People who work at home in older houses want a desk on which they can leave work half done, out of sight and safe, and come back to it. We need a roll-top desk with a kneehole between two drawer pedestals, in the panelled style of a traditional study. It is a premium product, made to order for buyers who judge it by its timber, fit and feel.

One key should secure both the papers on the desk and the files below. Letters and pens need sorted places within reach, under the roll. The writer also needs room at each hand for papers in use. One adult should be able to push the desk across a room for cleaning. It must come apart with hand tools for house moves. It stands in a heated room, where the moisture in its timber varies by up to 4 percentage points over a year.

| Need | Target or limit |
|---|---|
| Volume | 60 a year |
| Overall size | at most 1,550 wide, 850 deep, 1,250 mm high |
| Writing height, for ordinary chairs | 740 to 780 mm |
| Clear writing space, roll open | at least 1,100 x 340 mm, 240 mm high |
| Knee space | at least 500 wide, 620 mm high |
| Mass | at most 110 kg |
| Load on the desktop, front edge included | 500 N, no damage or tipping |
| Extra paper space at each hand | at least 300 x 250 mm, 150 N at its front edge |
| Lockable files | at least 7, each for A4 lying flat and 5 kg, opening 400 mm |
| Pull on a locked file drawer | 50 N |
| Hand force to move the roll | at most 45 N |
| Largest piece when taken apart | through a 700 mm doorway |

# The design

**Fitting a person and the files into the width**

I start with the sitter. The writing surface goes at 771 mm and the kneehole is 576 mm between posts. An A4 sheet is 210 mm wide, so a drawer opening of 298 mm leaves 272 mm inside the sides. Two openings, the kneehole and four 42 mm posts make 1,340 mm, and the mouldings bring it to 1,388 mm. Drawers for A3 lying crosswise would need openings about 148 mm wider. That makes 1,684 mm, over the limit.

Each pedestal gets four drawers, in openings 132, 110, 100 and 81 mm high, so there are eight lockable files. A ninth drawer spans the kneehole for pens. In line with the top pair it would cost knee height: 771 less 44 of top, 22 of rail, 81 of drawer and 22 of rail leaves 602 mm. That is 18 mm short, so the lower rail, its runners and the back sit higher by as much. The price is a 63 mm opening, a broken line of rails and smaller handles. The bails drop 24 mm on all nine drawers, as 34 mm would hang over the rail below this one.

**The shape of the roll**

A quarter-round case is the simple choice. At my case height of 310 mm, its sides would stand 228 mm high only 100 mm behind the front edge. An S-curve is 140 mm high there, so more light reaches the page. I take the S. Its price is a hollow bend, which the curtain must pass as well as the round ones.

The curtain is 32 mahogany slats, 17 mm wide and 8 mm thick, glued to one cotton canvas. The tightest bend has a radius of 64 mm at the middle of the track. Over it a slat stands off the curve by 17²/(8 x 64) = 0.6 mm, and the 9.6 mm groove leaves 1.6 mm of play. A 40 mm slat would need 3.1 mm and jam. In the hollow, of 193 mm radius, neighbouring slats fold 5 degrees towards their faces. Each edge is bevelled 5 degrees, so a joint can fold 10.

The lift rail carries two knobs, the lock and two ball-bearing rollers at each end, 32 mm apart, which keep it from cocking when the knobs are pushed.

**Where the tail goes**

The open curtain runs under the cap and down behind the pigeonholes. If it stopped at the desktop, the lift rail would hang only about 200 mm above the page. I let the tail drop through a slot into a well in front of the pedestal backs, to 105 mm below the writing surface. The same storage from a deeper case would make the desk 754 + 105 = 859 mm deep, over the limit. A taller case gains nothing, because the opening to be covered grows too.

The pigeonholes stand 215 mm high, and their top rear corner clears the curtain's sweep by about 6 mm. A second tier, another 200 mm with its board, would take the desk from 1,120 to 1,320 mm, so there is one tier, with two small drawers.

**One key for eight drawers**

Eight drawer locks would mean eight turns of a key. Instead the roll does the locking. Behind each pedestal's drawers a spring holds up a 3 mm steel bar with four hooks. Each hook passes through a hole in a drawer's back and overlaps the wood above the hole by 5 mm. The tail of the fully open curtain presses both bars down 9 mm and frees the drawers. The bars can go 3 mm further, so two rubber buffers stop the curtain, not the bars. A ramp on each hook lets a drawer be pushed shut at any time.

A 50 N pull on the top drawer acts about 87 mm above the upper guide. On the bar's 3 x 14 mm section that gives 50 x 87/98 = 44 MPa, far below the yield of S235 steel. The top left drawer also has its own lock, for use while the roll is open.

**Wood that moves**

The show wood is mahogany, and the drawers' sides and runners are bare oak, with the runners waxed. Wide boards glued into frames are veneered poplar plywood. A solid writing board 601 mm deep would move 601 x 0.24% x 4 = 5.8 mm and break its glued frame. The pedestal sides are frames with loose panels. Plain 24 mm boards in place of the panels would add about 7 kg, and mass is tight. Each panel is glued to the middle upright and has 3.5 mm to swell at its other edge, where its 277 mm width grows 2.7 mm. The deepest drawer front is 129.7 mm high and grows 1.25 mm into a 1.5 mm gap.

**Loads**

The 25 mm writing board spans 584 mm between the inner side frames. With 500 N at mid-span on a strip only 300 mm wide, the stress is 500 x 584/4 / 31,250 = 2.3 MPa. Poplar plywood bears some 20 MPa or more.

For papers at each hand, an 18 mm slide pulls out from under the desktop. A block stops it at 350 mm, with 250 mm still inside. With 150 N on its nose, the bending stress at the rail is 150 x 368/15,770 = 3.5 MPa, in the same plywood.

**Making and buying**

At 60 desks a year I want no dedicated tooling for the wood. It is planed or sawn, then routed under program control. This asks for round-ended slots, relieved mortise corners and chamfers that stop in rounded corners. Knobs, handle posts and roses are turned from free-cutting brass. Bails and the escutcheon are investment cast, the strike is cut from brass sheet and the locking bars from steel sheet, and their springs are coiled from wire. Castors, locks, bearings, buffers, canvas, dowels and screws are bought.

**Order of assembly**

Rails, muntin, panels and stiles make a side frame, which then takes its apron, runners and posts. The runners on the right also carry the blocks that stop the drawers. Two frames, joined by drawer rails, apron and back with its locking bar, make a pedestal. Castors, mouldings, bearers and slides follow. The pedestals push dry onto the kneehole frame. The case is glued up and the curtain fed into its tracks, tail first. The case is screwed to the desktop, the top is set on two dry dowels and held by six screws from below, and the nine drawers below it go in last, their buttons turned down until they are past the blocks.

**Check against the brief**

- Volume: met; nothing in the wood needs a mould or die.
- Overall size: met, 1,388 x 754 x 1,120 mm.
- Writing height: met, 771 mm.
- Writing space: met, 1,272 x 357 mm in front of the small drawers' knobs, with about 270 mm under the open lift rail.
- Knee width: met, 576 mm, or 546 mm at the floor with the castors turned inward.
- Knee height: met as drawn, 620 mm, but with nothing to spare, so the drawings must allow the lower rail no deviation downwards.
- Mass: not shown yet. I estimate 101 kg, within a tenth of the limit. All the plywood is poplar, at about 450 kg/m³. Birch, at about 680, would add 0.043 m³ x 230 kg/m³ = 9.9 kg and bring the desk to 111 kg, over the limit. Poplar leaves 9 kg for stronger castors, and the first desk must be weighed with them on.
- Desktop load: met by calculation for the board and for tipping, but missed for the castors. At a front corner one castor can carry most of the 51 kg besides its 13 kg of desk, against a rating of 35 kg. At the front edge 500 N tips with 33 N·m about the castors, against some 305 N·m from the desk's weight. With all nine loaded drawers out 400 mm, it is about 130 against 260 from the rest of the desk, or about 190 if the files lie against the drawer fronts.
- Paper space: met, 346 x 292 mm clear of the desktop at each hand; its load is met by calculation.
- Files: met, eight, each drawing out past 400 mm. On a drawer's 6 mm bottom, 5 kg of A4 gives 49 x 272/8 / 1,782 = 0.9 MPa.
- Letters and pens: met, with nine pigeonholes and two small drawers 380 mm behind the front posts' face.
- Locked pull: met by calculation.
- Roll force: to be tested. I estimate 31 to 38 N with waxed tracks, and it would pass 45 N if friction rose much above 0.35.
- Moisture: met by calculation at the drawer fronts and panels.
- One key: met for the papers and the eight files, but not for the centre drawer.
- Pushing across a room: to be tested.
- Taking apart: met with a screwdriver. Once the drawers are out, six screws free the top, and the pedestals pull off the kneehole frame.
- Doorway: met. A pedestal is 448 mm across its narrow way and the top 393 mm.

Castors: spread evenly, desk, desktop load and full drawers come to about 25 kg on each of eight. On a floor so uneven that only four bear, they would be overloaded. With all the full drawers out, the two in front would bear nearly everything, and 500 N at a corner could put up to (101 + 45)/2 + 51 = 124 kg on one. Castors rated for that must replace them, and larger wheels would mean shorter posts. With pivots 618 mm apart across the kneehole, the wheels may reach (618 - 500)/2 = 59 mm inward at most, to keep the knee width. Their fixing has to be worked out too: even the present wheels stand 21 mm from their pivots, outside feet that reach only 14 mm, and so pry at the stems.

Other trade-offs: the pedestal drawers open only with the roll right back, and the centre drawer is not locked. A full drawer pulled clear by mistake could land on a foot, so each of the nine large ones has an oak button inside its back, turned up once the drawer is in. At 405 mm it meets a block on the runner above, and it is turned down by hand to take the drawer out. A button left down stops nothing, so this hazard stays open until each has a spring that turns it up by itself. The two small drawers have no buttons. The slats are a cover, not something to lean on, and the canvas is the only dust seal.

The model that follows doesn't have the stronger castors or the buttons' springs yet, and they hold up its release.

design.py (build123d, millimetres) builds the pieces and their assembly, and ends with product, the parts list, where each made piece names the folder of its shop programs. Its other words: bodies: what moves as one, the first standing still; joins: how the copies of a body hold; joints: a tree, each at 0 in the pose drawn; stops: copies that meet at the end of a range; followers: pushed along until they touch; springs: their two ends; order: each copy with the way it comes from, and how far; show: about six seconds of the product at work; carries: the load of its use; yearly: how many are made in a year; spec: the ratings, loads, sizes and flows of such a product. Part 1 of 2:

FILE: design.py
"""Roll-top pedestal desk: nine drawers, two slides, eight castors, and an S-curved tambour that locks the pedestals."""
from collections import defaultdict
from math import asin, atan2, cos, degrees, pi, radians, sin, tan

from build123d import *


# Posts. Heights are from the floor, depths from the face of the front posts.
WIDTH, DEPTH, KNEEHOLE = 1340, 710, 576
POST_W, POST_D = 42, 46
FOOT, FOOT_Z, TAPER_Z = 28, 37, 132
FLUTE_D, FLUTE_DEEP, FLUTE_PITCH, FLUTE_Z = 6, 2, 11.5, (177, 703)
OUTER_X, INNER_X = (WIDTH - POST_W) / 2, (KNEEHOLE + POST_W) / 2
PEDESTAL_X, OPENING = (OUTER_X + INNER_X) / 2, OUTER_X - INNER_X - POST_W
SPAN = DEPTH - 2 * POST_D

# Joints
FIT, END_GAP = 0.2, 0.5  # play across and beyond a tenon
TENON, TONGUE = 8, 8  # thickness; depth of a groove
DOWEL_D, DOWEL_L, DOWEL_HOLE = 8, 50, 8.1
POST_DOWEL, DOWEL_OUT, POST_DOWEL_Y = 18, 10, 698

# Drawer rails, from the bottom up
RAIL_T, BEAD_R, BEAD_Y = 22, 3, 1
RAIL_TENON_Y, RAIL_TENON_T, RELIEF_D = (8, 34), 10, 6.2
TENON_L, DRY_TENON_L = 24, 12  # glued in the pedestals, dry across the kneehole
DRAWER_H = {"Bottom": 132, "Third": 110, "Second": 100, "Top": 81}
RAIL_Z = [194 + sum(list(DRAWER_H.values())[:i]) + i * RAIL_T for i in range(5)]
POST_TOP = RAIL_Z[-1] + RAIL_T
KNEE_Z = (620, RAIL_Z[-1])  # the kneehole's two rails; the lower one is raised for the knees
RUNNER_W, GUIDE_H, HOUSING = 18, 12, 4
STOP = (120, 16, 4)  # low enough for a loaded drawer's bottom to pass over it
BACK_T, BACK_Y, KNEE_BACK_T = 9, 695, 22
WELL_Y, WELL_Z, WELL_R = 677, POST_TOP - 64, 3  # the open tambour hangs in a well in front of the backs

# Side frames and aprons
FRAME_T, SETBACK, STILE_W, MUNTIN_W, STICKING = 24, 4, 20, 50, 4
FRAME_Z, PANEL_Z = 175, (234, 677)
LIP, GROOVE, PANEL_LAP = (FRAME_T - TENON) / 2, 10, 6.5
PANEL_T, PANEL_BORDER = 11, 30
STILE_X = SPAN / 2 - STILE_W
PANEL_W, PANEL_H = STILE_X - MUNTIN_W / 2, PANEL_Z[1] - PANEL_Z[0]
APRON_T, APRON_Y, HAUNCH, NOTCH_R = 16, 4, 6, 2.2
# Half of each scroll: the notch, then (out from the middle, down from the top edge)
FRONT_SCROLL = [(0, 13), (10, 31), (27, 37), (53, 32), (78, 21), (105, 14), (122, 21), (129, 38)]
SIDE_SCROLL = [(0, 19), (14, 34), (45, 37), (90, 33), (165, 21), (235, 14), (275, 22), (290, 40)]

# Desktop. An edge is (overhang, round, land, cove, round underneath).
LOWER_T, DESKTOP_T = 19, 25
DESK_Z = POST_TOP + LOWER_T + DESKTOP_T
THUMB, LOWER_EDGE = (22, 10, 4, 3, 4), (18, 4, 1, 3, 2)
QUIRK = 1
LOWER_X, CENTRE_X, SLIDE_GAP = 630, 336, 1
FRONT_W, SLOT_Y = 70, (671, 697)
BEARER_W, BACK_BEARER_W, BEARER_HOLE = 96, 50, 8  # the holes leave the top's screws 1.6 of play
TOP_SCREW_AT = [(254, 100), (254, 614), (573, 625)]
FRONT_TENON_Y, BACK_TENON_Y = 12, 712
SLIDE_T, SLIDE_L, SLIDE_OUT, LAP = 18, 600, 350, 20
GRIP_D, GRIP_L = 10, 120  # finger groove under the nose of a slide

# Upper case. Heights are from the desktop.
SIDE_T, SIDE_X, SIDE_H, SIDE_D = 32, 636, 310, 708
S_CURVE = [(0, 122, 87), (217, 160, 170), (329, SIDE_H, 110)]  # corners (y, z, radius)
SUNK = [(66, 56, 5), (66, 86, 22), (240, 117, 200), (352, 262, 55), (640, 262, 5), (640, 56, 5)]
FIELD = [(205, 86), (305, 150), (372, 232), (610, 232), (610, 86)]
SUNK_DEEP, FIELD_DEEP, LEDGE = 9, 6, 4
REED_D, REED_DEEP, REED_PITCH, REED_ENDS = 5, 1.5, 8, (18, 395)
SIDE_DOWEL_Y, SIDE_SCREW_Y, CAP_DOWEL_Y, SIDE_DOWEL = (120, 580), (200, 500), (570, 640), 35
FIXING_X, POST_DOWEL_X = SIDE_X + 19, OUTER_X + DOWEL_OUT
CASE_BACK_T, CASE_BACK_Y, BACK_GROOVE = 6, SLOT_Y[1], 6
CAP_T, CAP_X, CAP_Y = 39, 672, 446
CAP_COVE, CAP_STEPS = 10, ((17, 20), (14, 15), (4, 3), (1, 0))  # (overhang, height) under the nose
DENTIL_Y, DENTIL_T, DENTIL_H = 449, 16, 19
DENTILS, DENTIL_PITCH, DENTIL_GAP, DENTIL_DEEP, DENTIL_BAND = 61, 20.5, 3, 4, 7

# Tambour
SINK = 23  # middle of the track, below the edge of the side
TRACK_W, TRACK_DEEP, REAR_R, DROP_Y = 9.6, 12, 285, 687
SLATS, PITCH, SLAT_R = 32, 17, 3
SLAT_T, SLAT_BEVEL, LIFT_BEVEL = 8, 5, 10  # the bevels let the curtain through the hollow of the S
SLAT_L = 2 * (SIDE_X + TRACK_DEEP - 1)
CANVAS_T, CANVAS_L, CANVAS_LAP = 0.5, SLAT_L - 2 * 19, 11
FOLD = 45  # how far the canvas is ever folded back
LIFT_H, LIFT_L = 48, 2 * SIDE_X - 2
LIFT_FACE, LIFT_BACK = -6, 12  # from the middle of the track
KNOB_X, KNOB_Z, LIFT_BEAD, LIFT_GROOVE_D = 317, 24, 8, 3
PIN_D, PIN_L, PIN_Z = 4, 35, (8, 40)
ROLLER_D, ROLLER_W, INNER_RING_D, ROLLER_X = 9, 4, 5.6, SIDE_X + 4  # ball bearing 684
BUFFER_D, BUFFER_T = 10, 3
# Notches lead the ends of the tail from the tracks to the well, each wider than the one above. A notch is (end x, front y).
DESK_NOTCH, LOWER_NOTCH = (SIDE_X + TRACK_DEEP + 1, 681), (SIDE_X + TRACK_DEEP + 3, 680)

# Locking bars behind the pedestals' drawers
BAR_T, BAR_W, BAR_PLAY, BAR_DROP = 3, 14, 0.5, 9
BAR_TRAVEL = BAR_DROP + BUFFER_T  # the buffers stop the tambour before a bar bottoms
HOOK_H, BARB_H, BARB_L, HOOK_PLAY = 10, 7, 22, 2
HOOK_HOLE, HOOK_RIM = 25, 15  # in a drawer's back, and the wood over it
BAR_GUIDE, PRONG_W, PRONG_Y, PRONG_HOLE, PRONG_DEEP = (60, 40, 20), 7, 669, 8, 17
SPRING_D, SPRING_WIRE, SPRING_COILS, SPRING_L, SPRING_FREE = 10, 0.7, 18, 35, 65

# Drawers
DRAWER_L, DRAWER_Y, DRAWER_GAP, TOP_GAP = 600, 1, 0.8, 1.5  # a front swells into the gap over it
FRONT_T, BORDER, FIELD_UP, FIELD_STEP = 20, 12, 3, 1.5  # thickness
BOX_T, BOX_BACK_T, BOTTOM_T, BOTTOM_Z, BOX_DROP = 12, 10, 6, 7, 3
LOCK_TAB, LOCK_TONGUE, DADO = 6, 5, 6  # routed lock joints at the corners
BUTTON, BUTTON_IN, BUTTON_DOWN = (34, 16, 8), 16, 10  # a turn button, and its screw's place from the drawer's side and top
STOP_BLOCK, DRAWER_OUT = (24, 40, RAIL_T), 405  # where a button that is turned up meets its block
HANDLE, CENTRE_HANDLE_X = 96, 137
KEY_Z, KEYHOLE_D, KEY_W, KEY_L = 64, 6, 3, 8

# Pigeonholes
NEST_Y, NEST_D, NEST_H, NEST_T, NEST_BACK_T = 380, 190, 215, 15, 4
UPRIGHT_T, UPRIGHT_X, DIVIDER_X = 9, (381, 630), (111, 201, 291)
SMALL_H, NEST_SCREW_X = 70, 156
NEST_X, SMALL_W = UPRIGHT_X[1] + UPRIGHT_T / 2, UPRIGHT_X[1] - UPRIGHT_X[0] - UPRIGHT_T

# Brass work
ROSE = [(15, 0), (15, 1), (13.5, 1.8), (12, 1.8), (11, 2.6), (7, 3.5)]  # (radius, height)
ROSE_T, ROSE_HOLE = ROSE[-1][1], 4.2
BALL_D, BALL_OUT, NECK_D, COLLAR_D, COLLAR_T, TIP_D, NECK_R = 12, 11, 7, 11, 1.5, 4, 1.5
SHANK_D, SHANK_L, THREAD_L, EYE_D, EYE_DEEP = 4, 29, 9, 4, 7  # M4
BAIL_D, BAIL_X, BAIL_DROP, BAIL_R, BAIL_PIN, BAIL_PIN_L = 7, 30, 24, (7, 14), 3.6, 5
BAIL_BEAD = [(4.5, 5), (8, 3.9), (9.5, 4.7), (11, 4), (15, 3.3)]  # (along, radius)
KNOB = [(8, 0), (8, 2), (5, 6), (5, 10), (13, 18), (13, 21), (11.5, 21), (11.5, 22), (9.5, 22), (9.5, 22.5), (0, 24)]
KNOB_TAP, KNOB_DRILL = 14, 17  # M4
ESCUTCHEON = [(0, 16), (4, 11), (8, 11), (8, 7.5), (23, 7.5), (25, 11), (29, 9), (28, 4), (31, 0)]  # a quarter
ESCUTCHEON_T, RIB_D, RIB_X = 1.5, 7, (8, 25)
NAIL_D, NAIL_L, NAILS = 1.5, 10, [(26, 7.5), (-26, -7.5)]
LOCK_W, LOCK_H, LOCK_T, FLANGE_T, FLANGE_END = 44, 36, 9, 1.5, 6
SCREW_X = {"Tambour lock": 44, "Drawer lock": 28, "Strike": 34}  # 3 mm wood screws
BOLT_W, BOLT_T, THROW, HOOK = 8, 3, 8, 8
STRIKE, STRIKE_SLOT, STRIKE_Y = (84, 18, 3), (22, 8), SINK + LIFT_BACK - LOCK_T / 2  # the slot allows for the lift rail's play
WASHER_D, WASHER_HOLE, WASHER_T = 9, 4.3, 0.8  # ISO 7089 M4
TOP_WASHER = (12, 1.6, 6.4)  # ISO 7089 M6
WHEEL_D, WHEEL_W, FORK_W, TRAIL, SWIVEL = 30, 12, 18, 21, 15
CASTOR_STEM, CASTOR_SCREW, CASTOR_SCREW_XY = (8, 35), (2.5, 25), 10  # two screws keep the plate from unscrewing

SUB, MIN, MID = Mode.SUBTRACT, Align.MIN, Align.CENTER
HANDS = (-1, 1)


def block(x, y, z, mode=Mode.ADD):
    """A box between two values on each axis; one number means so far to either side."""
    spans = [s if isinstance(s, tuple) else (-s, s) for s in (x, y, z)]
    with Locations(tuple(sum(s) / 2 for s in spans)):
        Box(*(abs(b - a) for a, b in spans), mode=mode)


def mortise(start, end, out, width, depth, taper=0):
    """A round-ended slot between two centres, in the face that looks along out."""
    run = Vector(end) - Vector(start)
    with BuildSketch(Plane(Vector(start) + run / 2, x_dir=run, z_dir=out)) as slot:
        SlotCenterToCenter(run.length, width)
    extrude(slot.sketch, -depth, taper=taper, mode=SUB)


def bore(points, out, d, depth, sink=0):
    with Locations(*[Plane(p, z_dir=out) for p in points]):
        CounterSinkHole(d / 2, sink / 2, depth, 90) if sink else Cylinder(d / 2, 2 * depth, mode=SUB)


def drill(lots):
    """Holes with a twist drill's point, each lot as (points, the way the face looks, diameter, depth)."""
    for points, out, d, depth in lots:
        bore(points, out, d, depth)
        with Locations(*[Plane(p, z_dir=out).offset(-depth) for p in points]):
            Cone(0, d / 2, 0.3 * d, align=(MID, MID, Align.MAX), mode=SUB)


def flute(start, end, d, mode=SUB):
    run = Vector(end) - Vector(start)
    with BuildSketch(Plane(Vector(start) + run / 2, x_dir=run, z_dir=(0, 1, 0))) as half:
        SlotCenterToCenter(run.length, d)
        split(bisect_by=Plane.XZ)
    revolve(half.sketch, Axis(start, run), mode=mode)


def lathe(points):
    """Turns a profile of (radius, height) about z."""
    with BuildSketch(Plane.XZ) as half:
        Polygon(*points, align=None)
    revolve(half.sketch, Axis.Z)


def keyhole(x, y, z, depth):
    with BuildSketch(Plane.XZ.offset(-y)) as hole:
        with Locations((x, z)):
            Circle(KEYHOLE_D / 2)
        with Locations((x, z - KEY_L / 2)):
            SlotCenterToCenter(KEY_L, KEY_W, rotation=90)
    extrude(hole.sketch, -depth, mode=SUB)


# ---- Pedestals. A post's hand is the way its panelled side looks.

def post(hand, front, inner):
    """The tapered leg, with the groove for the side frame and the holes for castor and dowel."""
    for plane, half, mode in ((Plane.XZ, POST_W / 2, Mode.ADD), (Plane.YZ, POST_D / 2, Mode.INTERSECT)):
        with BuildSketch(plane) as outline:
            with BuildLine():
                Polyline((0, POST_TOP), (half, POST_TOP), (half, TAPER_Z))
                TangentArc((half, TAPER_Z), (FOOT / 2, FOOT_Z), tangent=(0, -1))
                Line((FOOT / 2, FOOT_Z), (0, FOOT_Z))
                mirror(about=Plane.YZ)
            make_face()
        extrude(outline.sketch, POST_D, both=True, mode=mode)
    way = 1 if front else -1
    x, y = hand * (POST_W / 2 - SETBACK - FRAME_T / 2), way * POST_D / 2
    mortise((x, y, FRAME_Z - SIDE_SCROLL[-1][1] + HAUNCH), (x, y, POST_TOP), (0, way, 0), TENON + FIT, TONGUE + END_GAP)
    drill(post_holes(hand, front, inner))


def castor_screws(z):
    return [(k * CASTOR_SCREW_XY, k * CASTOR_SCREW_XY, z) for k in HANDS]


def post_holes(hand, front, inner):
    castor = [([(0, 0, FOOT_Z)], (0, 0, -1), 5.5, CASTOR_STEM[1] + 2), (castor_screws(FOOT_Z), (0, 0, -1), 1.8, CASTOR_SCREW[1] - 2)]
    dowel = ([(hand * DOWEL_OUT, POST_DOWEL_Y - DEPTH + POST_D / 2, POST_TOP)], (0, 0, 1), DOWEL_HOLE, POST_DOWEL + 1)
    return castor if front or inner else [*castor, dowel]


def rail_mortise(way, z, depth):
    """Its corners are relieved for the square tenon, under the rail's shoulders."""
    front, rear, half = RAIL_TENON_Y[0] - (POST_D + FIT) / 2, RAIL_TENON_Y[1] - (POST_D - FIT) / 2, (RAIL_TENON_T + FIT) / 2
    block((way * POST_W / 2, way * (POST_W / 2 - depth)), (front, rear), (z - half, z + half), SUB)
    for y in (front + RELIEF_D / 2, rear - RELIEF_D / 2):
        mortise(*[(way * POST_W / 2, y, z + k * half) for k in HANDS], (way, 0, 0), RELIEF_D, depth)


FLUTES = [[(i * FLUTE_PITCH, FLUTE_DEEP - (POST_D + FLUTE_D) / 2, z) for z in FLUTE_Z] for i in (-1, 0, 1)]


def make_front_post(hand, inner):
    with BuildPart() as p:
        post(hand, True, inner)
        for ends in FLUTES:
            flute(*ends, FLUTE_D)
        for way, z, length in [(-hand, z, TENON_L) for z in RAIL_Z] + [(hand, z, DRY_TENON_L) for z in KNEE_Z if inner]:
            rail_mortise(way, z + RAIL_T / 2, length + END_GAP)
        x, y = -hand * POST_W / 2, APRON_Y + APRON_T - (TENON + POST_D) / 2
        mortise((x, y, RAIL_Z[0] - FRONT_SCROLL[-1][1] + HAUNCH), (x, y, RAIL_Z[0] + RAIL_T / 2), (-hand, 0, 0), TENON + FIT, TONGUE + END_GAP)
    return p.part


WELL_IN_POST = LOWER_NOTCH[0] - OUTER_X + POST_W / 2  # in the outer posts it ends where the notch above does


def make_rear_post(hand, inner):
    with BuildPart() as p:
        post(hand, False, inner)
        x, centre = -hand * POST_W / 2, DEPTH - POST_D / 2
        mortise(*[(x, BACK_Y + BACK_T / 2 - centre, z) for z in (RAIL_Z[0], POST_TOP)], (-hand, 0, 0), BACK_T + FIT, TONGUE + END_GAP)
        with BuildSketch(Plane.YZ.offset(x)), Locations((WELL_Y - centre, WELL_Z)):
            RectangleRounded(BACK_Y - WELL_Y, POST_TOP, WELL_R, align=(MIN, MIN))
        extrude(amount=hand * (POST_W if inner else WELL_IN_POST), mode=SUB)
        if inner:
            mortise(*[(-x, KNEE_BACK_T - (TENON + POST_D) / 2, z) for z in (KNEE_Z[0], WELL_Z)], (hand, 0, 0), TENON + FIT, DRY_TENON_L + END_GAP)
    return p.part


# The members of a side frame lie in x and y, with their show face at z = 0.
GROOVE_Z, TENON_Z = (FIT / 2 - LIP, LIP - FRAME_T - FIT / 2), (-LIP, LIP - FRAME_T)
RAIL_STICKING = [[(k * (MUNTIN_W / 2 + 1), 1, 0), (k * (STILE_X - 1), 1, 0)] for k in HANDS]
MUNTIN_STICKING = [[(k * (MUNTIN_W / 2 + 1), y * (PANEL_H / 2 - 1), 0) for y in HANDS] for k in HANDS]
STILE_STICKING = {k: [[(-k, PANEL_Z[0] + 1, 0), (-k, PANEL_Z[1] - 1, 0)]] for k in HANDS}


def sticking(lines):
    """The chamfer round a panel, stopped in the corners."""
    for ends in lines:
        mortise(*ends, (0, 0, 1), 2 * STICKING + 2, STICKING, taper=45)


def make_side_rail(height):
    with BuildPart() as p:
        block(STILE_X, (-height, 0), (-FRAME_T, 0))
        block(STILE_X + GROOVE - END_GAP, (-height, 0), TENON_Z)
        block(SPAN, (-GROOVE, 0), GROOVE_Z, SUB)
        sticking(RAIL_STICKING)
    return p.part


def make_muntin():
    with BuildPart() as p:
        block(MUNTIN_W / 2, PANEL_H / 2, (-FRAME_T, 0))
        block(MUNTIN_W / 2, PANEL_H / 2 + GROOVE - END_GAP, TENON_Z)
        for k in HANDS:
            block((k * (MUNTIN_W / 2 - GROOVE), k * MUNTIN_W), PANEL_H, GROOVE_Z, SUB)
        sticking(MUNTIN_STICKING)
    return p.part


def make_stile(hand):
    with BuildPart() as p:
        block((0, hand * STILE_W), (FRAME_Z, POST_TOP), (-FRAME_T, 0))
        block((0, hand * (STILE_W + TONGUE)), (FRAME_Z, POST_TOP), TENON_Z)
        block((0, hand * GROOVE), (FRAME_Z, POST_TOP), GROOVE_Z, SUB)
        for z in [*RAIL_Z[:4], RAIL_Z[4] - GUIDE_H]:  # housings for the runners
            block(2 * STILE_W, (z - FIT / 2, z + RAIL_T + GUIDE_H + FIT / 2), (-FRAME_T, HOUSING - FRAME_T), SUB)
        sticking(STILE_STICKING[hand])
    return p.part


def make_side_panel():
    with BuildPart() as p:
        block(PANEL_W / 2 + PANEL_LAP, (-GROOVE, PANEL_H + GROOVE - 1), TENON_Z)
        block(PANEL_W / 2 - PANEL_BORDER, (PANEL_BORDER, PANEL_H - PANEL_BORDER), (TENON_Z[1], TENON_Z[1] + PANEL_T))
    return p.part


def make_apron(length, scroll):
    drop, end = scroll[-1][1], length / 2 + TONGUE
    notch, *curve = [(x, -y) for x, y in scroll]
    with BuildPart() as p:
        with BuildSketch() as outline:
            with BuildLine():
                Spline(notch, *curve)
                Polyline(curve[-1], (end, -drop), (end, 0), (0, 0))
                mirror(about=Plane.YZ)
            make_face()
            fillet(outline.vertices().sort_by_distance(notch)[0], NOTCH_R)
        extrude(amount=-APRON_T)
        for k in HANDS:  # bare-faced tenons
            block((k * length / 2, k * end), (-drop, 0), (TENON - APRON_T, 0), SUB)
            block((k * length / 2, k * end), (-drop, HAUNCH - drop), (-APRON_T, 0), SUB)
    return p.part


GUIDE_W = POST_W - SETBACK - FRAME_T
RUNNER_TONGUE = (SPAN / 2 + TONGUE - END_GAP, ((RAIL_T - TENON) / 2, (RAIL_T + TENON) / 2))


def make_runner():
    """Carries and guides a drawer; upside down it is the kicker. Its lugs sit in the stiles, and either tongue in the rail."""
    with BuildPart() as p:
        block(SPAN / 2, (0, RAIL_T), (-GUIDE_W - RUNNER_W, 0))
        block(SPAN / 2, (0, RAIL_T + GUIDE_H), (-GUIDE_W, HOUSING))
        block(STILE_X, (0, RAIL_T + GUIDE_H), (0, HOUSING), SUB)
        block(*RUNNER_TONGUE, (-GUIDE_W - RUNNER_W, -GUIDE_W))
    return p.part


def make_centre_runner():
    with BuildPart() as p:
        block(SPAN / 2, (0, RAIL_T), (0, SETBACK + RUNNER_W))
        block(SPAN / 2, (0, RAIL_T + GUIDE_H), (0, SETBACK))
        block(*RUNNER_TONGUE, (SETBACK, SETBACK + RUNNER_W))
    return p.part


BOLT_Y = DRAWER_Y + FRONT_T + LOCK_T / 2


def make_drawer_rail(length, tenon=TENON_L, keeper=False):
    with BuildPart() as p:
        with BuildSketch(Plane.YZ):
            with Locations((BEAD_Y, 0)):
                Rectangle(POST_D - BEAD_Y, RAIL_T, align=(MIN, MID))
            with Locations(*[(BEAD_Y, k * (RAIL_T / 2 - BEAD_R)) for k in HANDS]):
                Circle(BEAD_R)
        extrude(amount=length / 2, both=True)
        block(length / 2 + tenon, RAIL_TENON_Y, RAIL_TENON_T / 2)
        block(length / 2, (POST_D - TONGUE, POST_D), (TENON + FIT) / 2, SUB)  # for the runners
        if keeper:  # for the bolt of the drawer lock
            mortise(*[(k * (BOLT_W / 2 + 1), BOLT_Y, -RAIL_T / 2) for k in HANDS], (0, 0, -1), BOLT_T + 2, THROW + 2)
    return p.part

def make_kneehole_back():
    with BuildPart() as p:
        block(KNEEHOLE / 2, (0, KNEE_BACK_T), (KNEE_Z[0], POST_TOP))
        block(KNEEHOLE / 2 + DRY_TENON_L, (KNEE_BACK_T - TENON, KNEE_BACK_T), (KNEE_Z[0], WELL_Z))
        block(KNEEHOLE / 2, (WELL_Y - DEPTH + POST_D, KNEE_BACK_T), (WELL_Z, POST_TOP), SUB)
        for z in KNEE_Z:
            block(KNEEHOLE / 2, (0, TONGUE), tuple(z + (RAIL_T + k * (TENON + FIT)) / 2 for k in HANDS), SUB)
    return p.part


def make_board(length, width, thickness):
    with BuildPart() as p:
        Box(length, width, thickness, align=(MID, MID, MIN))
    return p.part


BOARDS = {
    "Pedestal back": (OPENING + 2 * TONGUE, POST_TOP - RAIL_Z[0], BACK_T),
    "Drawer stop": STOP,
    "Stop block": STOP_BLOCK,
    "Case back": (2 * (SIDE_X + TONGUE - END_GAP), SIDE_H + 1.5 * BACK_GROOVE, CASE_BACK_T),
    "Divider": (NEST_H - 2 * (NEST_T - HOUSING), NEST_D, UPRIGHT_T),
    "Shelf": (SMALL_W + 2 * HOUSING, NEST_D, UPRIGHT_T),
    "Pigeonhole back": (2 * NEST_X, NEST_H, NEST_BACK_T),
}

# ---- Desktop and cap. These lie as in the desk, with their underside at z = 0.

def mould(edge, thickness, lines, under=None):
    """Runs a thumb moulding along lines, each (a point on it, the way out)."""
    nose, r, land, cove, small = edge
    foot = under[0][1] if under else 0
    x, z = nose - r - land, thickness - QUIRK - cove
    for point, out in lines:
        with BuildSketch(Plane(point, x_dir=out, z_dir=Vector(out).cross(Vector(ABOVE)))) as waste:
            with BuildLine():
                Polyline((x - cove, z + cove), (x - cove, thickness), (nose + 1, thickness), (nose + 1, -1), (-nose, -1), (-nose, 0))
                RadiusArc((x - cove, z + cove), (x, z), -cove)
                Line((x, z), (nose - r, z))
                RadiusArc((nose - r, z), (nose, z - r), r)
                Line((nose, z - r), (nose, foot + small))
                RadiusArc((nose, foot + small), (nose - small, foot), small)
                if under:
                    (a, h0), (b, h1), (c, h2), (d, h3) = under
                    Polyline((nose - small, foot), (a, h0), (a, h1), (b, h1))
                    RadiusArc((b, h1), (c, h1 - CAP_COVE), -CAP_COVE)
                    Polyline((c, h1 - CAP_COVE), (c, h2), (d, h2), (d, h3), (-nose, 0))
                else:
                    Line((nose - small, 0), (-nose, 0))
            make_face()
        extrude(waste.sketch, 2 * WIDTH, both=True, mode=SUB)


FRONT_LINE, REAR_LINE = ((0, 0, 0), (0, -1, 0)), ((0, DEPTH, 0), (0, 1, 0))
END_LINES = {k: [FRONT_LINE, ((k * WIDTH / 2, 0, 0), (k, 0, 0)), REAR_LINE] for k in HANDS}
CAP_LINES = [((0, CAP_Y, 0), (0, -1, 0)), ((CAP_X, 0, 0), (1, 0, 0)), REAR_LINE, ((-CAP_X, 0, 0), (-1, 0, 0))]
DESK_DOWEL = DOWEL_L - POST_DOWEL - LOWER_T + 1
TOP_TONGUE = ((DESKTOP_T - TENON) / 2, (DESKTOP_T + TENON) / 2)
TOP_END = SIDE_X + TONGUE - END_GAP
BELOW, ABOVE = (0, 0, -1), (0, 0, 1)
TOP_SCREWS = [(k * x, y, 0) for k in HANDS for x, y in TOP_SCREW_AT]


def back_groove(z, out):
    mortise(*[(k * (SIDE_X + TONGUE), CASE_BACK_Y + CASE_BACK_T / 2, z) for k in HANDS], out, CASE_BACK_T + FIT, BACK_GROOVE)


def end_board(hand, x, edge, thickness, notch):
    block((hand * x, hand * (WIDTH / 2 + edge[0])), (-edge[0], DEPTH + edge[0]), (0, thickness))
    mould(edge, thickness, END_LINES[hand])
    block((hand * x, hand * notch[0]), (notch[1], SLOT_Y[1]), (0, thickness), SUB)  # the tambour's tail drops through here


def make_end_moulding(hand):
    with BuildPart() as p:
        end_board(hand, LOWER_X, LOWER_EDGE, LOWER_T, LOWER_NOTCH)
        bore([(hand * POST_DOWEL_X, POST_DOWEL_Y, 0)], BELOW, DOWEL_HOLE, LOWER_T)
    return p.part


def make_centre_moulding():
    with BuildPart() as p:
        block(CENTRE_X, (-LOWER_EDGE[0], POST_D), (0, LOWER_T))
        mould(LOWER_EDGE, LOWER_T, [FRONT_LINE])
    return p.part


def make_back_moulding():
    with BuildPart() as p:
        block(LOWER_X, (SLOT_Y[1], DEPTH + LOWER_EDGE[0]), (0, LOWER_T))
        mould(LOWER_EDGE, LOWER_T, [REAR_LINE])
    return p.part


# Bearers fill the room beside and behind a slide, and take the screws of the top: (x, y, holes)
BEARERS = {"Bearer": ((CENTRE_X - BEARER_W, CENTRE_X), (POST_D, SLOT_Y[0]), TOP_SCREW_AT[:2]),
           "Back bearer": ((CENTRE_X, LOWER_X), (SLIDE_L, SLIDE_L + BACK_BEARER_W), TOP_SCREW_AT[2:])}


def make_bearer(x, y, holes):
    with BuildPart() as p:
        block(x, y, (0, LOWER_T))
        bore([(*at, 0) for at in holes], BELOW, BEARER_HOLE, LOWER_T)
    return p.part


SLIDE_HALF = (LOWER_X - CENTRE_X) / 2 - SLIDE_GAP
GRIP = [(k * GRIP_L / 2, 1 - LOWER_EDGE[0] / 2, 0) for k in HANDS]


def make_slide_front():
    with BuildPart() as p:
        block(SLIDE_HALF, (-LOWER_EDGE[0], POST_D), (0, SLIDE_T))
        mould(LOWER_EDGE, SLIDE_T, [FRONT_LINE])
        block(SLIDE_HALF, (POST_D - LAP, POST_D), (0, SLIDE_T / 2), SUB)
        flute(*GRIP, GRIP_D)
    return p.part


def make_slide():
    with BuildPart() as p:
        block(SLIDE_HALF, (POST_D - LAP, SLIDE_L), (0, SLIDE_T))
        block(SLIDE_HALF, (0, POST_D), (SLIDE_T / 2, SLIDE_T), SUB)
    return p.part


def make_desktop_end(hand):
    with BuildPart() as p:
        end_board(hand, SIDE_X, THUMB, DESKTOP_T, DESK_NOTCH)
        mortise(*[(hand * SIDE_X, y, DESKTOP_T / 2) for y in (FRONT_TENON_Y, BACK_TENON_Y)], (-hand, 0, 0), TENON + FIT, TONGUE)
        back_groove(DESKTOP_T, ABOVE)
        if hand < 0:  # of the two dowels that locate the top, the right one has a slot
            bore([(-POST_DOWEL_X, POST_DOWEL_Y, 0)], BELOW, DOWEL_HOLE, DESK_DOWEL)
        else:
            mortise(*[(POST_DOWEL_X + k * 2, POST_DOWEL_Y, 0) for k in HANDS], BELOW, DOWEL_HOLE, DESK_DOWEL)
        bore([(hand * FIXING_X, y, DESKTOP_T) for y in SIDE_DOWEL_Y], ABOVE, DOWEL_HOLE, DOWEL_L - SIDE_DOWEL + 1)
        bore([(hand * FIXING_X, y, 0) for y in SIDE_SCREW_Y], BELOW, 5.5, DESKTOP_T, sink=10)
    return p.part


STRIKE_SCREWS = [(k * SCREW_X["Strike"], STRIKE_Y, DESKTOP_T) for k in HANDS]


def make_desktop_front():
    with BuildPart() as p:
        block(SIDE_X, (-THUMB[0], FRONT_W), (0, DESKTOP_T))
        mould(THUMB, DESKTOP_T, [FRONT_LINE])
        block(TOP_END, (FRONT_TENON_Y, FRONT_W), TOP_TONGUE)
        block(TOP_END, (FRONT_W - TONGUE, FRONT_W), (TOP_TONGUE[0] - FIT / 2, TOP_TONGUE[1] + FIT / 2), SUB)
        for half, width, depth in (((STRIKE[0] - STRIKE[1]) / 2, STRIKE[1] + FIT, STRIKE[2]), (BOLT_W + THROW, STRIKE_SLOT[1] + 2, HOOK + 2)):
            mortise(*[(k * half, STRIKE_Y, DESKTOP_T) for k in HANDS], ABOVE, width, depth)
        bore(STRIKE_SCREWS, ABOVE, 2.1, 17)
    return p.part


def make_desktop_back():
    with BuildPart() as p:
        block(SIDE_X, (SLOT_Y[1], DEPTH + THUMB[0]), (0, DESKTOP_T))
        mould(THUMB, DESKTOP_T, [REAR_LINE])
        block(TOP_END, (SLOT_Y[1], BACK_TENON_Y), TOP_TONGUE)
        back_groove(DESKTOP_T, ABOVE)
    return p.part


NEST_SCREWS = [(k * NEST_SCREW_X, NEST_Y + NEST_D / 2, 0) for k in HANDS]


def make_writing_board():
    with BuildPart() as p:
        block(SIDE_X, (FRONT_W, SLOT_Y[0]), (0, DESKTOP_T))
        block(TOP_END, (FRONT_W - TONGUE + END_GAP, SLOT_Y[0]), TOP_TONGUE)
        bore(NEST_SCREWS, BELOW, 4.5, DESKTOP_T, sink=8)
        bore(TOP_SCREWS, BELOW, 3.4, 19)
    return p.part


CAP_DOWELS = [(k * FIXING_X, y, 0) for k in HANDS for y in CAP_DOWEL_Y]


def make_cap():
    with BuildPart() as p:
        block(CAP_X + THUMB[0], (CAP_Y - THUMB[0], DEPTH + THUMB[0]), (0, CAP_T))
        mould(THUMB, CAP_T, CAP_LINES, CAP_STEPS)
        mortise(*[(k * SIDE_X, DENTIL_Y + DENTIL_T - TENON / 2, 0) for k in HANDS], BELOW, TENON + FIT, BACK_GROOVE)
        back_groove(0, BELOW)
        bore(CAP_DOWELS, BELOW, DOWEL_HOLE, DOWEL_L / 2 + 1)
    return p.part


def make_dentil_rail():
    with BuildPart() as p:
        block(SIDE_X, (0, DENTIL_T), (0, DENTIL_H))
        block(SIDE_X, (DENTIL_T - TENON, DENTIL_T), (0, DENTIL_H + BACK_GROOVE - END_GAP))
        with BuildSketch(Plane.XZ):
            with Locations((0, DENTIL_BAND)), GridLocations(DENTIL_PITCH, 0, DENTILS, 1):
                RectangleRounded(DENTIL_GAP, DENTIL_H, 1.3, align=(MID, MIN))
        extrude(amount=-DENTIL_DEEP, mode=SUB)
        with Locations((0, 0, BEAD_R)):
            Cylinder(BEAD_R, 2 * SIDE_X, rotation=(0, 90, 0))
    return p.part


# ---- The S-curve and the track, in (y, z) from the desktop

def legs_of(corners):
    """The straights and arcs of a line with rounded corners, each as (length, turn)."""
    points, legs = [Vector(c[:2]) for c in corners], []
    at = points[0]
    for a, b, c, (_, _, r) in zip(points, points[1:], points[2:], corners[1:]):
        u, v = (b - a).normalized(), (c - b).normalized()
        turn = atan2(u.cross(v).Z, u.dot(v))
        reach = r * tan(abs(turn) / 2)
        legs += [((b - u * reach - at).length, 0), (r * abs(turn), turn)]
        at = b + v * reach
    return legs


LEGS = legs_of([(0, 0), *S_CURVE, (DROP_Y + SINK, SIDE_H, REAR_R + SINK), (DROP_Y + SINK, 0)])
LEGS.append((PITCH, 0))  # the track is open at both ends


def track(s, sink=SINK):
    """The point s along the line that lies sink inside the edge of the side."""
    y, z, heading = sink, 0, pi / 2
    for length, turn in LEGS:
        length += sink * turn
        run = min(s, length)
        half = turn * run / length / 2
        chord = 2 * length / turn * sin(half) if turn else run
        y, z, heading, s = y + chord * cos(heading + half), z + chord * sin(heading + half), heading + 2 * half, s - run
    return y, z


def track_edges(sink, legs=len(LEGS), start=0):
    edges, s = [], 0
    for length, turn in LEGS[:legs]:
        a, s = max(s, start), s + length + sink * turn
        points = [track(t, sink) for t in (a, (a + s) / 2, s)]
        edges.append(Edge.make_three_point_arc(*points) if turn else Edge.make_line(*points[::2]))
    return edges


def reed_line():
    edges = track_edges(REED_DEEP - REED_D / 2, 6, REED_ENDS[0])
    return Wire([*edges, Edge.make_line(edges[-1] @ 1, (REED_ENDS[1], (edges[-1] @ 1).Y))])


def sunk_outline(inset=0):
    with BuildSketch() as sunk:
        Polygon(*[c[:2] for c in SUNK[::-1]], align=None)
        if inset:
            offset(amount=-inset, kind=Kind.INTERSECTION)
        for y, z, r in SUNK:
            fillet(sunk.vertices().sort_by_distance((y, z))[0], max(r - inset, SUNK[0][2]))
    return sunk.sketch


def side_holes(hand):
    x = hand * (FIXING_X - SIDE_X)
    return [([(x, y, 0) for y in SIDE_DOWEL_Y], BELOW, DOWEL_HOLE, SIDE_DOWEL + 1), ([(x, y, 0) for y in SIDE_SCREW_Y], BELOW, 3.5, SIDE_DOWEL + 2),
            ([(x, y, SIDE_H) for y in CAP_DOWEL_Y], ABOVE, DOWEL_HOLE, DOWEL_L / 2 + 1)]


REED_X = [SIDE_T / 2 + i * REED_PITCH for i in (-1, 0, 1)]


def make_case_side(hand):
    """The inner face is at x = 0."""
    # Frame and panel are cut from one board of joined strips
    outside = Plane.YZ.offset(SIDE_T)
    with BuildPart() as p:
        with BuildSketch(Plane.YZ):
            with BuildLine():
                add(edge := track_edges(0, 6))
                Polyline(edge[-1] @ 1, (SIDE_D, SIDE_H), (SIDE_D, 0), (0, 0))
            make_face()
        extrude(amount=SIDE_T, dir=(1, 0, 0))
        with BuildSketch(Plane.YZ):
            with BuildLine():
                add((a := track_edges(SINK - TRACK_W / 2)) + (b := track_edges(SINK + TRACK_W / 2)))
                Line(a[0] @ 0, b[0] @ 0)
                Line(a[-1] @ 1, b[-1] @ 1)
            make_face()
        extrude(amount=TRACK_DEEP, dir=(1, 0, 0), mode=SUB)
        block((0, TONGUE), (CASE_BACK_Y - FIT / 2, CASE_BACK_Y + CASE_BACK_T + FIT / 2), (0, SIDE_H), SUB)
        extrude(outside * sunk_outline(), FIELD_DEEP, dir=(-1, 0, 0), mode=SUB)
        extrude(outside * sunk_outline(LEDGE), SUNK_DEEP, dir=(-1, 0, 0), mode=SUB)
        chamfer(p.faces().sort_by(Axis.X)[-1].inner_wires()[0].edges(), STICKING)
        with BuildSketch(outside.offset(-SUNK_DEEP)):
            with BuildLine():
                ThreePointArc(*FIELD[:3])
                Polyline(*FIELD[2:], FIELD[0])
            make_face()
        extrude(amount=SUNK_DEEP - FIELD_DEEP, dir=(1, 0, 0))
        for x in REED_X:
            line = Plane.YZ.offset(x) * reed_line()
            with BuildSketch(Plane(line @ 0, z_dir=line % 0)):
                Circle(REED_D / 2)
            sweep(path=line, mode=SUB)
            with Locations(*[Plane(line @ t, z_dir=line % t) for t in (0, 1)]):
                Sphere(REED_D / 2, mode=SUB)
        drill(side_holes(1))
        if hand < 0:
            mirror(about=Plane.YZ, mode=Mode.REPLACE)
    return p.part


# ---- Tambour

def spread(angle, length):
    return length * tan(radians(angle))


SLAT_SECTION = [(-PITCH / 2, -SLAT_T / 2), (PITCH / 2, -SLAT_T / 2), *[(k * (PITCH / 2 - spread(SLAT_BEVEL, SLAT_T)), SLAT_T / 2) for k in (1, -1)]]
LIFT_SECTION = [(LIFT_FACE, 0), (LIFT_BACK, 0), (LIFT_BACK, LIFT_H), (SLAT_T / 2, LIFT_H), (LIFT_FACE, LIFT_H - spread(LIFT_BEVEL, SLAT_T / 2 - LIFT_FACE))]


def make_slat(length):
    """The slats butt on one another at their backs."""
    with BuildPart() as p:
        with BuildSketch(Plane.YZ) as section:
            Polygon(*SLAT_SECTION, align=None)
            fillet(section.vertices().group_by(Axis.Y)[-1], SLAT_R)
        extrude(amount=length / 2, both=True)
    return p.part


def make_canvas(width):
    """The cloth's share behind one slat."""
    with BuildPart() as p:
        with BuildSketch():
            Rectangle(CANVAS_L, width)
        extrude(amount=CANVAS_T, taper=FOLD / 2)
    return p.part


LIFT_T, LOCK_Z = LIFT_BACK - LIFT_FACE, LOCK_H / 2
KNOBS = [(k * KNOB_X, LIFT_BACK, KNOB_Z) for k in HANDS]
LOCK_SCREWS = [(k * SCREW_X["Tambour lock"], LIFT_BACK, LOCK_Z) for k in HANDS]
LIFT_GROOVES = [[(x * (LIFT_L / 2 + LIFT_GROOVE_D), LIFT_FACE, KNOB_Z + k * LIFT_BEAD / 2) for x in HANDS] for k in HANDS]
LIFT_HOLES = [([(k * LIFT_L / 2, 0, z) for z in PIN_Z], (k, 0, 0), PIN_D + 0.1, PIN_L - (SLAT_L - LIFT_L) / 2) for k in HANDS]


def make_lift_rail():
    with BuildPart() as p:
        with BuildSketch(Plane.YZ) as section:
            Polygon(*LIFT_SECTION, align=None)
            fillet(section.vertices().sort_by_distance(LIFT_SECTION[-1])[0], SLAT_R)
        extrude(amount=LIFT_L / 2, both=True)
        block(LIFT_L, (SLAT_T / 2, LIFT_BACK), (LIFT_H - CANVAS_LAP, LIFT_H), SUB)  # for the canvas
        for ends in LIFT_GROOVES:
            flute(*ends, LIFT_GROOVE_D)
        block((LOCK_W + 1) / 2, (LIFT_BACK - LOCK_T - END_GAP, LIFT_BACK), (0, LIFT_H - CANVAS_LAP), SUB)  # seat of the lock
        keyhole(0, LIFT_FACE, KNOB_Z, LIFT_T)
        bore(KNOBS, (0, 1, 0), 4.5, LIFT_T, sink=9)
        bore(LOCK_SCREWS, (0, 1, 0), 2.1, 15)
        drill(LIFT_HOLES)
    return p.part


# ---- Drawers. A size is the opening's (width, height) and the length; z = 0 is the runner.
DRAWERS = {**{name: (OPENING, h, DRAWER_L) for name, h in DRAWER_H.items()},
           "Centre": (KNEEHOLE, KNEE_Z[1] - KNEE_Z[0] - RAIL_T, DRAWER_L), "Small": (SMALL_W, SMALL_H, NEST_D - DRAWER_Y)}
HANDLES_X = {**dict.fromkeys(DRAWER_H, [0]), "Centre": [-CENTRE_HANDLE_X, CENTRE_HANDLE_X], "Small": []}
SIDE_Y = FRONT_T - LOCK_TONGUE - LOCK_TAB  # where a side begins, behind the front's lip
BOTTOM_GROOVE = (BOTTOM_Z, BOTTOM_Z + BOTTOM_T + FIT)
DRAWER_LOCK_SCREWS = [(k * SCREW_X["Drawer lock"], FRONT_T, DRAWER_H["Top"] - TOP_GAP - LOCK_H / 2) for k in HANDS]


def inside(kind):
    """Half the clear width of a drawer."""
    return DRAWERS[kind][0] / 2 - DRAWER_GAP - BOX_T


def handle_holes(kind):
    return [(x, FRONT_T, DRAWERS[kind][1] / 2) for x in [c + k * HANDLE / 2 for c in HANDLES_X[kind] for k in HANDS] or [0]]


def make_drawer_front(kind, locked=False):
    half, low, high = inside(kind) + BOX_T, DRAWER_GAP, DRAWERS[kind][1] - TOP_GAP
    with BuildPart() as p:
        for y, inset in ((FIELD_UP, 0), (FIELD_STEP, BORDER)):
            with BuildSketch(Plane.XZ.offset(-y)), Locations((0, (low + high) / 2)):
                Rectangle(2 * (half - inset), high - low - 2 * inset)
        loft(ruled=True)
        block(half, (FIELD_UP, SIDE_Y), (low, high))
        block(half - BORDER, (0, FIELD_STEP), (low + BORDER, high - BORDER))
        block(inside(kind), (SIDE_Y, FRONT_T), (low, high))
        block(inside(kind) + DADO - END_GAP, (FRONT_T - LOCK_TONGUE, FRONT_T), (low, high))
        block(half, (FRONT_T - LOCK_TONGUE, FRONT_T), BOTTOM_GROOVE, SUB)
        bore(handle_holes(kind), (0, 1, 0), 4.5, FRONT_T, sink=9 * (kind == "Small"))
        if locked:
            keyhole(0, 0, KEY_Z, FRONT_T)
            bore(DRAWER_LOCK_SCREWS, (0, 1, 0), 2.1, 15)
    return p.part


def make_drawer_side(kind):
    half, high = (DRAWERS[kind][2] - SIDE_Y) / 2, DRAWERS[kind][1] - BOX_DROP
    with BuildPart() as p:
        block((0, BOX_T), half, (0, high))
        block((0, LOCK_TONGUE), half, BOTTOM_GROOVE, SUB)
        for k in HANDS:
            block((0, DADO), (k * (half - LOCK_TAB), k * (half - LOCK_TAB - LOCK_TONGUE - FIT)), (0, high), SUB)
    return p.part


def hook_hole(kind):
    return 0, 0, DRAWER_H[kind] - BOX_DROP - HOOK_RIM - HOOK_HOLE / 2


def button_pivot(kind):
    """On the inner face of a drawer's back."""
    return inside(kind) - BUTTON_IN, -BOX_BACK_T, DRAWERS[kind][1] - BOX_DROP - BUTTON_DOWN


def make_turn_button():
    """Lies along a drawer's back, and turns up about its screw."""
    length, width, thickness = BUTTON
    with BuildPart() as p:
        block((width / 2 - length, width / 2), (-thickness, 0), width / 2)
        bore([(0, -thickness, 0)], (0, -1, 0), 3.2, thickness, sink=6)
    return p.part


def make_drawer_back(kind):
    z = (BOTTOM_Z + BOTTOM_T, DRAWERS[kind][1] - BOX_DROP)
    with BuildPart() as p:
        block(inside(kind), (-BOX_BACK_T, 0), z)
        block(inside(kind) + DADO - END_GAP, (-LOCK_TONGUE, 0), z)
        if kind in DRAWER_H:
            bore([hook_hole(kind)], (0, 1, 0), HOOK_HOLE, BOX_BACK_T)
        if kind != "Small":
            bore([button_pivot(kind)], (0, -1, 0), 2.1, BOX_BACK_T - 1)
    return p.part

for name, kind in (("Drawer bottom", "Top"), ("Centre drawer bottom", "Centre"), ("Small drawer bottom", "Small")):
    BOARDS[name] = (2 * (inside(kind) + LOCK_TONGUE - END_GAP), DRAWERS[kind][2] - LOCK_TAB - FRONT_T + LOCK_TONGUE, BOTTOM_T)


# ---- Locking. A spring holds each bar up, with its hooks in the drawers' backs, until the tambour's tail lands on it.
HOOK_Z = [z + RAIL_T + hook_hole(kind)[2] + HOOK_HOLE / 2 - HOOK_PLAY for kind, z in zip(DRAWER_H, RAIL_Z)]  # top of each arm
SPRING_Z = HOOK_Z[0] - HOOK_H - SPRING_L
BAR_GUIDE_Z = (SPRING_Z - BAR_GUIDE[2], HOOK_Z[2])  # the guides are also the bar's stops
BAR_Y = (BACK_Y - BAR_PLAY - BAR_W, BACK_Y - BAR_PLAY)

def make_locking_bar():
    barb, head = DRAWER_Y + DRAWER_L - LOCK_TAB - BOX_BACK_T - HOOK_PLAY, WELL_Z + BUFFER_T + BAR_DROP
    crank = WELL_Y - HOOK_PLAY  # the top hook is carried in front of the well
    with BuildPart() as p:
        with BuildSketch(Plane.YZ):
            for z in HOOK_Z:  # the ramp lets a drawer shut while the tambour is down
                root = BAR_Y[1] if z < head else crank
                Polygon((root, z - HOOK_H), (root, z), (barb, z), (barb, z + BARB_H), (barb - 2, z + BARB_H),
                        (barb - BARB_L, z - HOOK_H / 2), (barb - BARB_L, z - HOOK_H), align=None)
        extrude(amount=BAR_T / 2, both=True)
        block(BAR_T / 2, BAR_Y, (BAR_GUIDE_Z[0], head))
        block(BAR_T / 2, (crank - BAR_W, BAR_Y[1]), (head - BAR_W, head))
        block(BAR_T / 2, (crank - BAR_W, crank), (head, HOOK_Z[-1]))
        block(BAR_T / 2, (PRONG_Y - PRONG_W / 2, PRONG_Y + PRONG_W / 2), (SPRING_Z - PRONG_DEEP + BAR_TRAVEL, HOOK_Z[0]))  # carries the spring
    return p.part


def make_bar_guide():
    width, depth, height = BAR_GUIDE
    with BuildPart() as p:
        block(width / 2, (BACK_Y - depth, BACK_Y), (0, height))
        block((BAR_T + BAR_PLAY) / 2, (BAR_Y[0] - BAR_PLAY, BACK_Y), (0, height), SUB)
        bore([(0, PRONG_Y, height)], ABOVE, PRONG_HOLE, PRONG_DEEP)
    return p.part


# ---- Pigeonholes

def make_pigeonhole_board(base):
    with BuildPart() as p:
        block(NEST_X, NEST_D / 2, (0, NEST_T))
        with Locations(*[(k * x, 0, NEST_T) for k in HANDS for x in UPRIGHT_X + DIVIDER_X]):
            Box(UPRIGHT_T + FIT, NEST_D, 2 * HOUSING, mode=SUB)
        if base:
            bore([(x, 0, 0) for x, _, _ in NEST_SCREWS], BELOW, 2.8, 11)
    return p.part


def make_upright():
    with BuildPart() as p:
        block(UPRIGHT_T / 2, NEST_D / 2, (NEST_T - HOUSING, NEST_H - NEST_T + HOUSING))
        block((UPRIGHT_T / 2 - HOUSING, UPRIGHT_T), NEST_D, (NEST_T + SMALL_H, NEST_T + SMALL_H + UPRIGHT_T + FIT), SUB)
    return p.part


# ---- Brass work

def make_rose():
    with BuildPart() as p:
        lathe([(ROSE_HOLE / 2, 0), *ROSE, (ROSE_HOLE / 2, ROSE_T)])
    return p.part


def ball_height(d):
    """How far from its centre the ball of a handle post is d across."""
    return (BALL_D**2 - d**2) ** 0.5 / 2


def make_handle_post():
    with BuildPart() as p:
        neck, tip = (NECK_D / 2, BALL_OUT - ball_height(NECK_D)), (TIP_D / 2, BALL_OUT + ball_height(TIP_D))
        with BuildSketch(Plane.XZ) as half:
            with BuildLine():
                Polyline(tip, (0, tip[1]), (0, -SHANK_L), (SHANK_D / 2, -SHANK_L), (SHANK_D / 2, 0), (COLLAR_D / 2, 0), (COLLAR_D / 2, COLLAR_T), (NECK_D / 2, COLLAR_T), neck)
                ThreePointArc(neck, (BALL_D / 2, BALL_OUT), tip)
            make_face()
            fillet([half.vertices().sort_by_distance(c)[0] for c in (neck, (NECK_D / 2, COLLAR_T))], NECK_R)
        revolve(axis=Axis.Z)
        bore([(BALL_D / 2, 0, BALL_OUT)], (1, 0, 0), EYE_D, EYE_DEEP)
    return p.part


def make_bail():
    shoulder, (r0, r1) = (HANDLE - BALL_D) / 2 - 0.3, BAIL_R
    with BuildPart() as p:
        with BuildLine(Plane.XZ) as line:
            corners = [(-shoulder, 0), (-BAIL_X, 0), (-BAIL_X, -BAIL_DROP), (BAIL_X, -BAIL_DROP), (BAIL_X, 0), (shoulder, 0)]
            FilletPolyline(*corners, radius=[r0, r1, r1, r0])
        with BuildSketch(Plane.YZ.offset(-shoulder)):
            Circle(BAIL_D / 2)
        sweep(path=line.wire())
        with BuildSketch(Plane.XY.offset(-BAIL_DROP)):
            Polygon(*[(-x, r) for x, r in BAIL_BEAD[::-1]], *BAIL_BEAD, (BAIL_BEAD[-1][0], 0), (-BAIL_BEAD[-1][0], 0), align=None)
        revolve(axis=Axis((0, 0, -BAIL_DROP), (1, 0, 0)))
        with Locations(*[Plane((k * shoulder, 0, 0), z_dir=(k, 0, 0)) for k in HANDS]):
            Cylinder(BAIL_PIN / 2, BAIL_PIN_L, align=(MID, MID, MIN))
    return p.part


def make_knob():
    with BuildPart() as p:
        with BuildSketch(Plane.XZ):
            with BuildLine():
                Polyline(KNOB[-1], (0, 0), *KNOB[:-1])
                TangentArc(KNOB[-1], KNOB[-2], tangent=(1, 0))
            make_face()
        revolve(axis=Axis.Z)
        bore([(0, 0, 0)], BELOW, 4, KNOB_TAP)
        bore([(0, 0, 0)], BELOW, 3.3, KNOB_DRILL)
    return p.part


def make_escutcheon():
    with BuildPart() as p:
        with BuildSketch(Plane.XZ):
            Polygon((0, 0), *ESCUTCHEON[::-1], align=None)
            mirror(about=Plane.YZ)
            mirror(about=Plane.XZ)
            with Locations(*NAILS):
                Circle(NAIL_D / 2 + 0.1, mode=SUB)
        extrude(amount=ESCUTCHEON_T)
        for k in HANDS:
            flute(*[(k * x, 0, 0) for x in RIB_X], RIB_D, Mode.ADD)
        split(bisect_by=Plane.XZ)
        keyhole(0, -ESCUTCHEON_T, 0, ESCUTCHEON_T)
    return p.part


def make_strike():
    with BuildPart() as p:
        with BuildSketch():
            SlotOverall(*STRIKE[:2])
            Rectangle(*STRIKE_SLOT, mode=SUB)
        extrude(amount=-STRIKE[2])
        bore([(x, 0, 0) for x, _, _ in STRIKE_SCREWS], ABOVE, 3.4, STRIKE[2], sink=6)
    return p.part


# ---- Bought parts

def make_screw(d, length, head):
    with BuildPart() as p:
        lathe([(0, 0), (head / 2, 0), (d / 2, (d - head) / 2), (d / 2, -length), (0, -length)])
    return p.part


def make_pan_screw(d, length, head):
    with BuildPart() as p:
        lathe([(0, 0.8 * d), (head / 3, 0.8 * d), (head / 2, d / 2), (head / 2, 0), (d / 2, 0), (d / 2, -length), (0, -length)])
    return p.part


def make_pin(d, length, hole=0, head=0):
    with BuildPart() as p:
        Cylinder(d / 2, length, align=(MID, MID, MIN))
        if hole:
            Hole(hole / 2)
        if head:
            Cylinder(head / 2, 0.8, align=(MID, MID, Align.MAX))
    return p.part


def make_buffer():
    with BuildPart() as p:
        Cone(0.42 * BUFFER_D, BUFFER_D / 2, BUFFER_T, align=(MID, MID, Align.MAX))
    return p.part


def make_nut():
    with BuildPart() as p:
        with BuildSketch():
            RegularPolygon(3.5, 6, major_radius=False)
            Circle(2, mode=SUB)
        extrude(amount=3.2)
    return p.part


def make_lock(hooked):
    """Its flange bears on y = 0. The hook lock is let in; the drawer lock stands on the wood."""
    x, y = (SCREW_X["Tambour lock"], (-LOCK_T, 0)) if hooked else (SCREW_X["Drawer lock"], (0, LOCK_T))
    bolt_y = tuple((sum(y) + k * (BOLT_T + FIT)) / 2 for k in HANDS)
    with BuildPart() as p:
        block(LOCK_W / 2, y, LOCK_H / 2)
        block(x + FLANGE_END, (0, FLANGE_T), LOCK_H / 2)
        bore([(k * x, FLANGE_T, 0) for k in HANDS], (0, 1, 0), 3.2, FLANGE_T, sink=6)
        if hooked:
            block((-BOLT_W, BOLT_W + THROW), bolt_y, (-LOCK_H / 2 + 3, 0), SUB)
            block((-BOLT_W, THROW), bolt_y, (-LOCK_H / 2, 0), SUB)
        else:
            block(BOLT_W / 2 + 0.1, bolt_y, (0, LOCK_H / 2), SUB)
            block(BOLT_W, bolt_y, (-LOCK_H / 4, THROW), SUB)
    return p.part


def make_bolt(hooked):
    with BuildPart() as p:
        if hooked:
            y, foot = tuple((k * BOLT_T - LOCK_T) / 2 for k in HANDS), -LOCK_H / 2
            block(BOLT_W, y, (foot + 3, -0.1))
            block((-BOLT_W, 0), y, (foot - HOOK, -0.1))
            block(BOLT_W, y, (foot - HOOK, foot - STRIKE[2] - END_GAP))
        else:
            y = tuple((k * BOLT_T + LOCK_T) / 2 for k in HANDS)
            block(BOLT_W / 2, y, (0, LOCK_H / 2))
            block(BOLT_W - 0.1, y, (-LOCK_H / 4, 0))
    return p.part
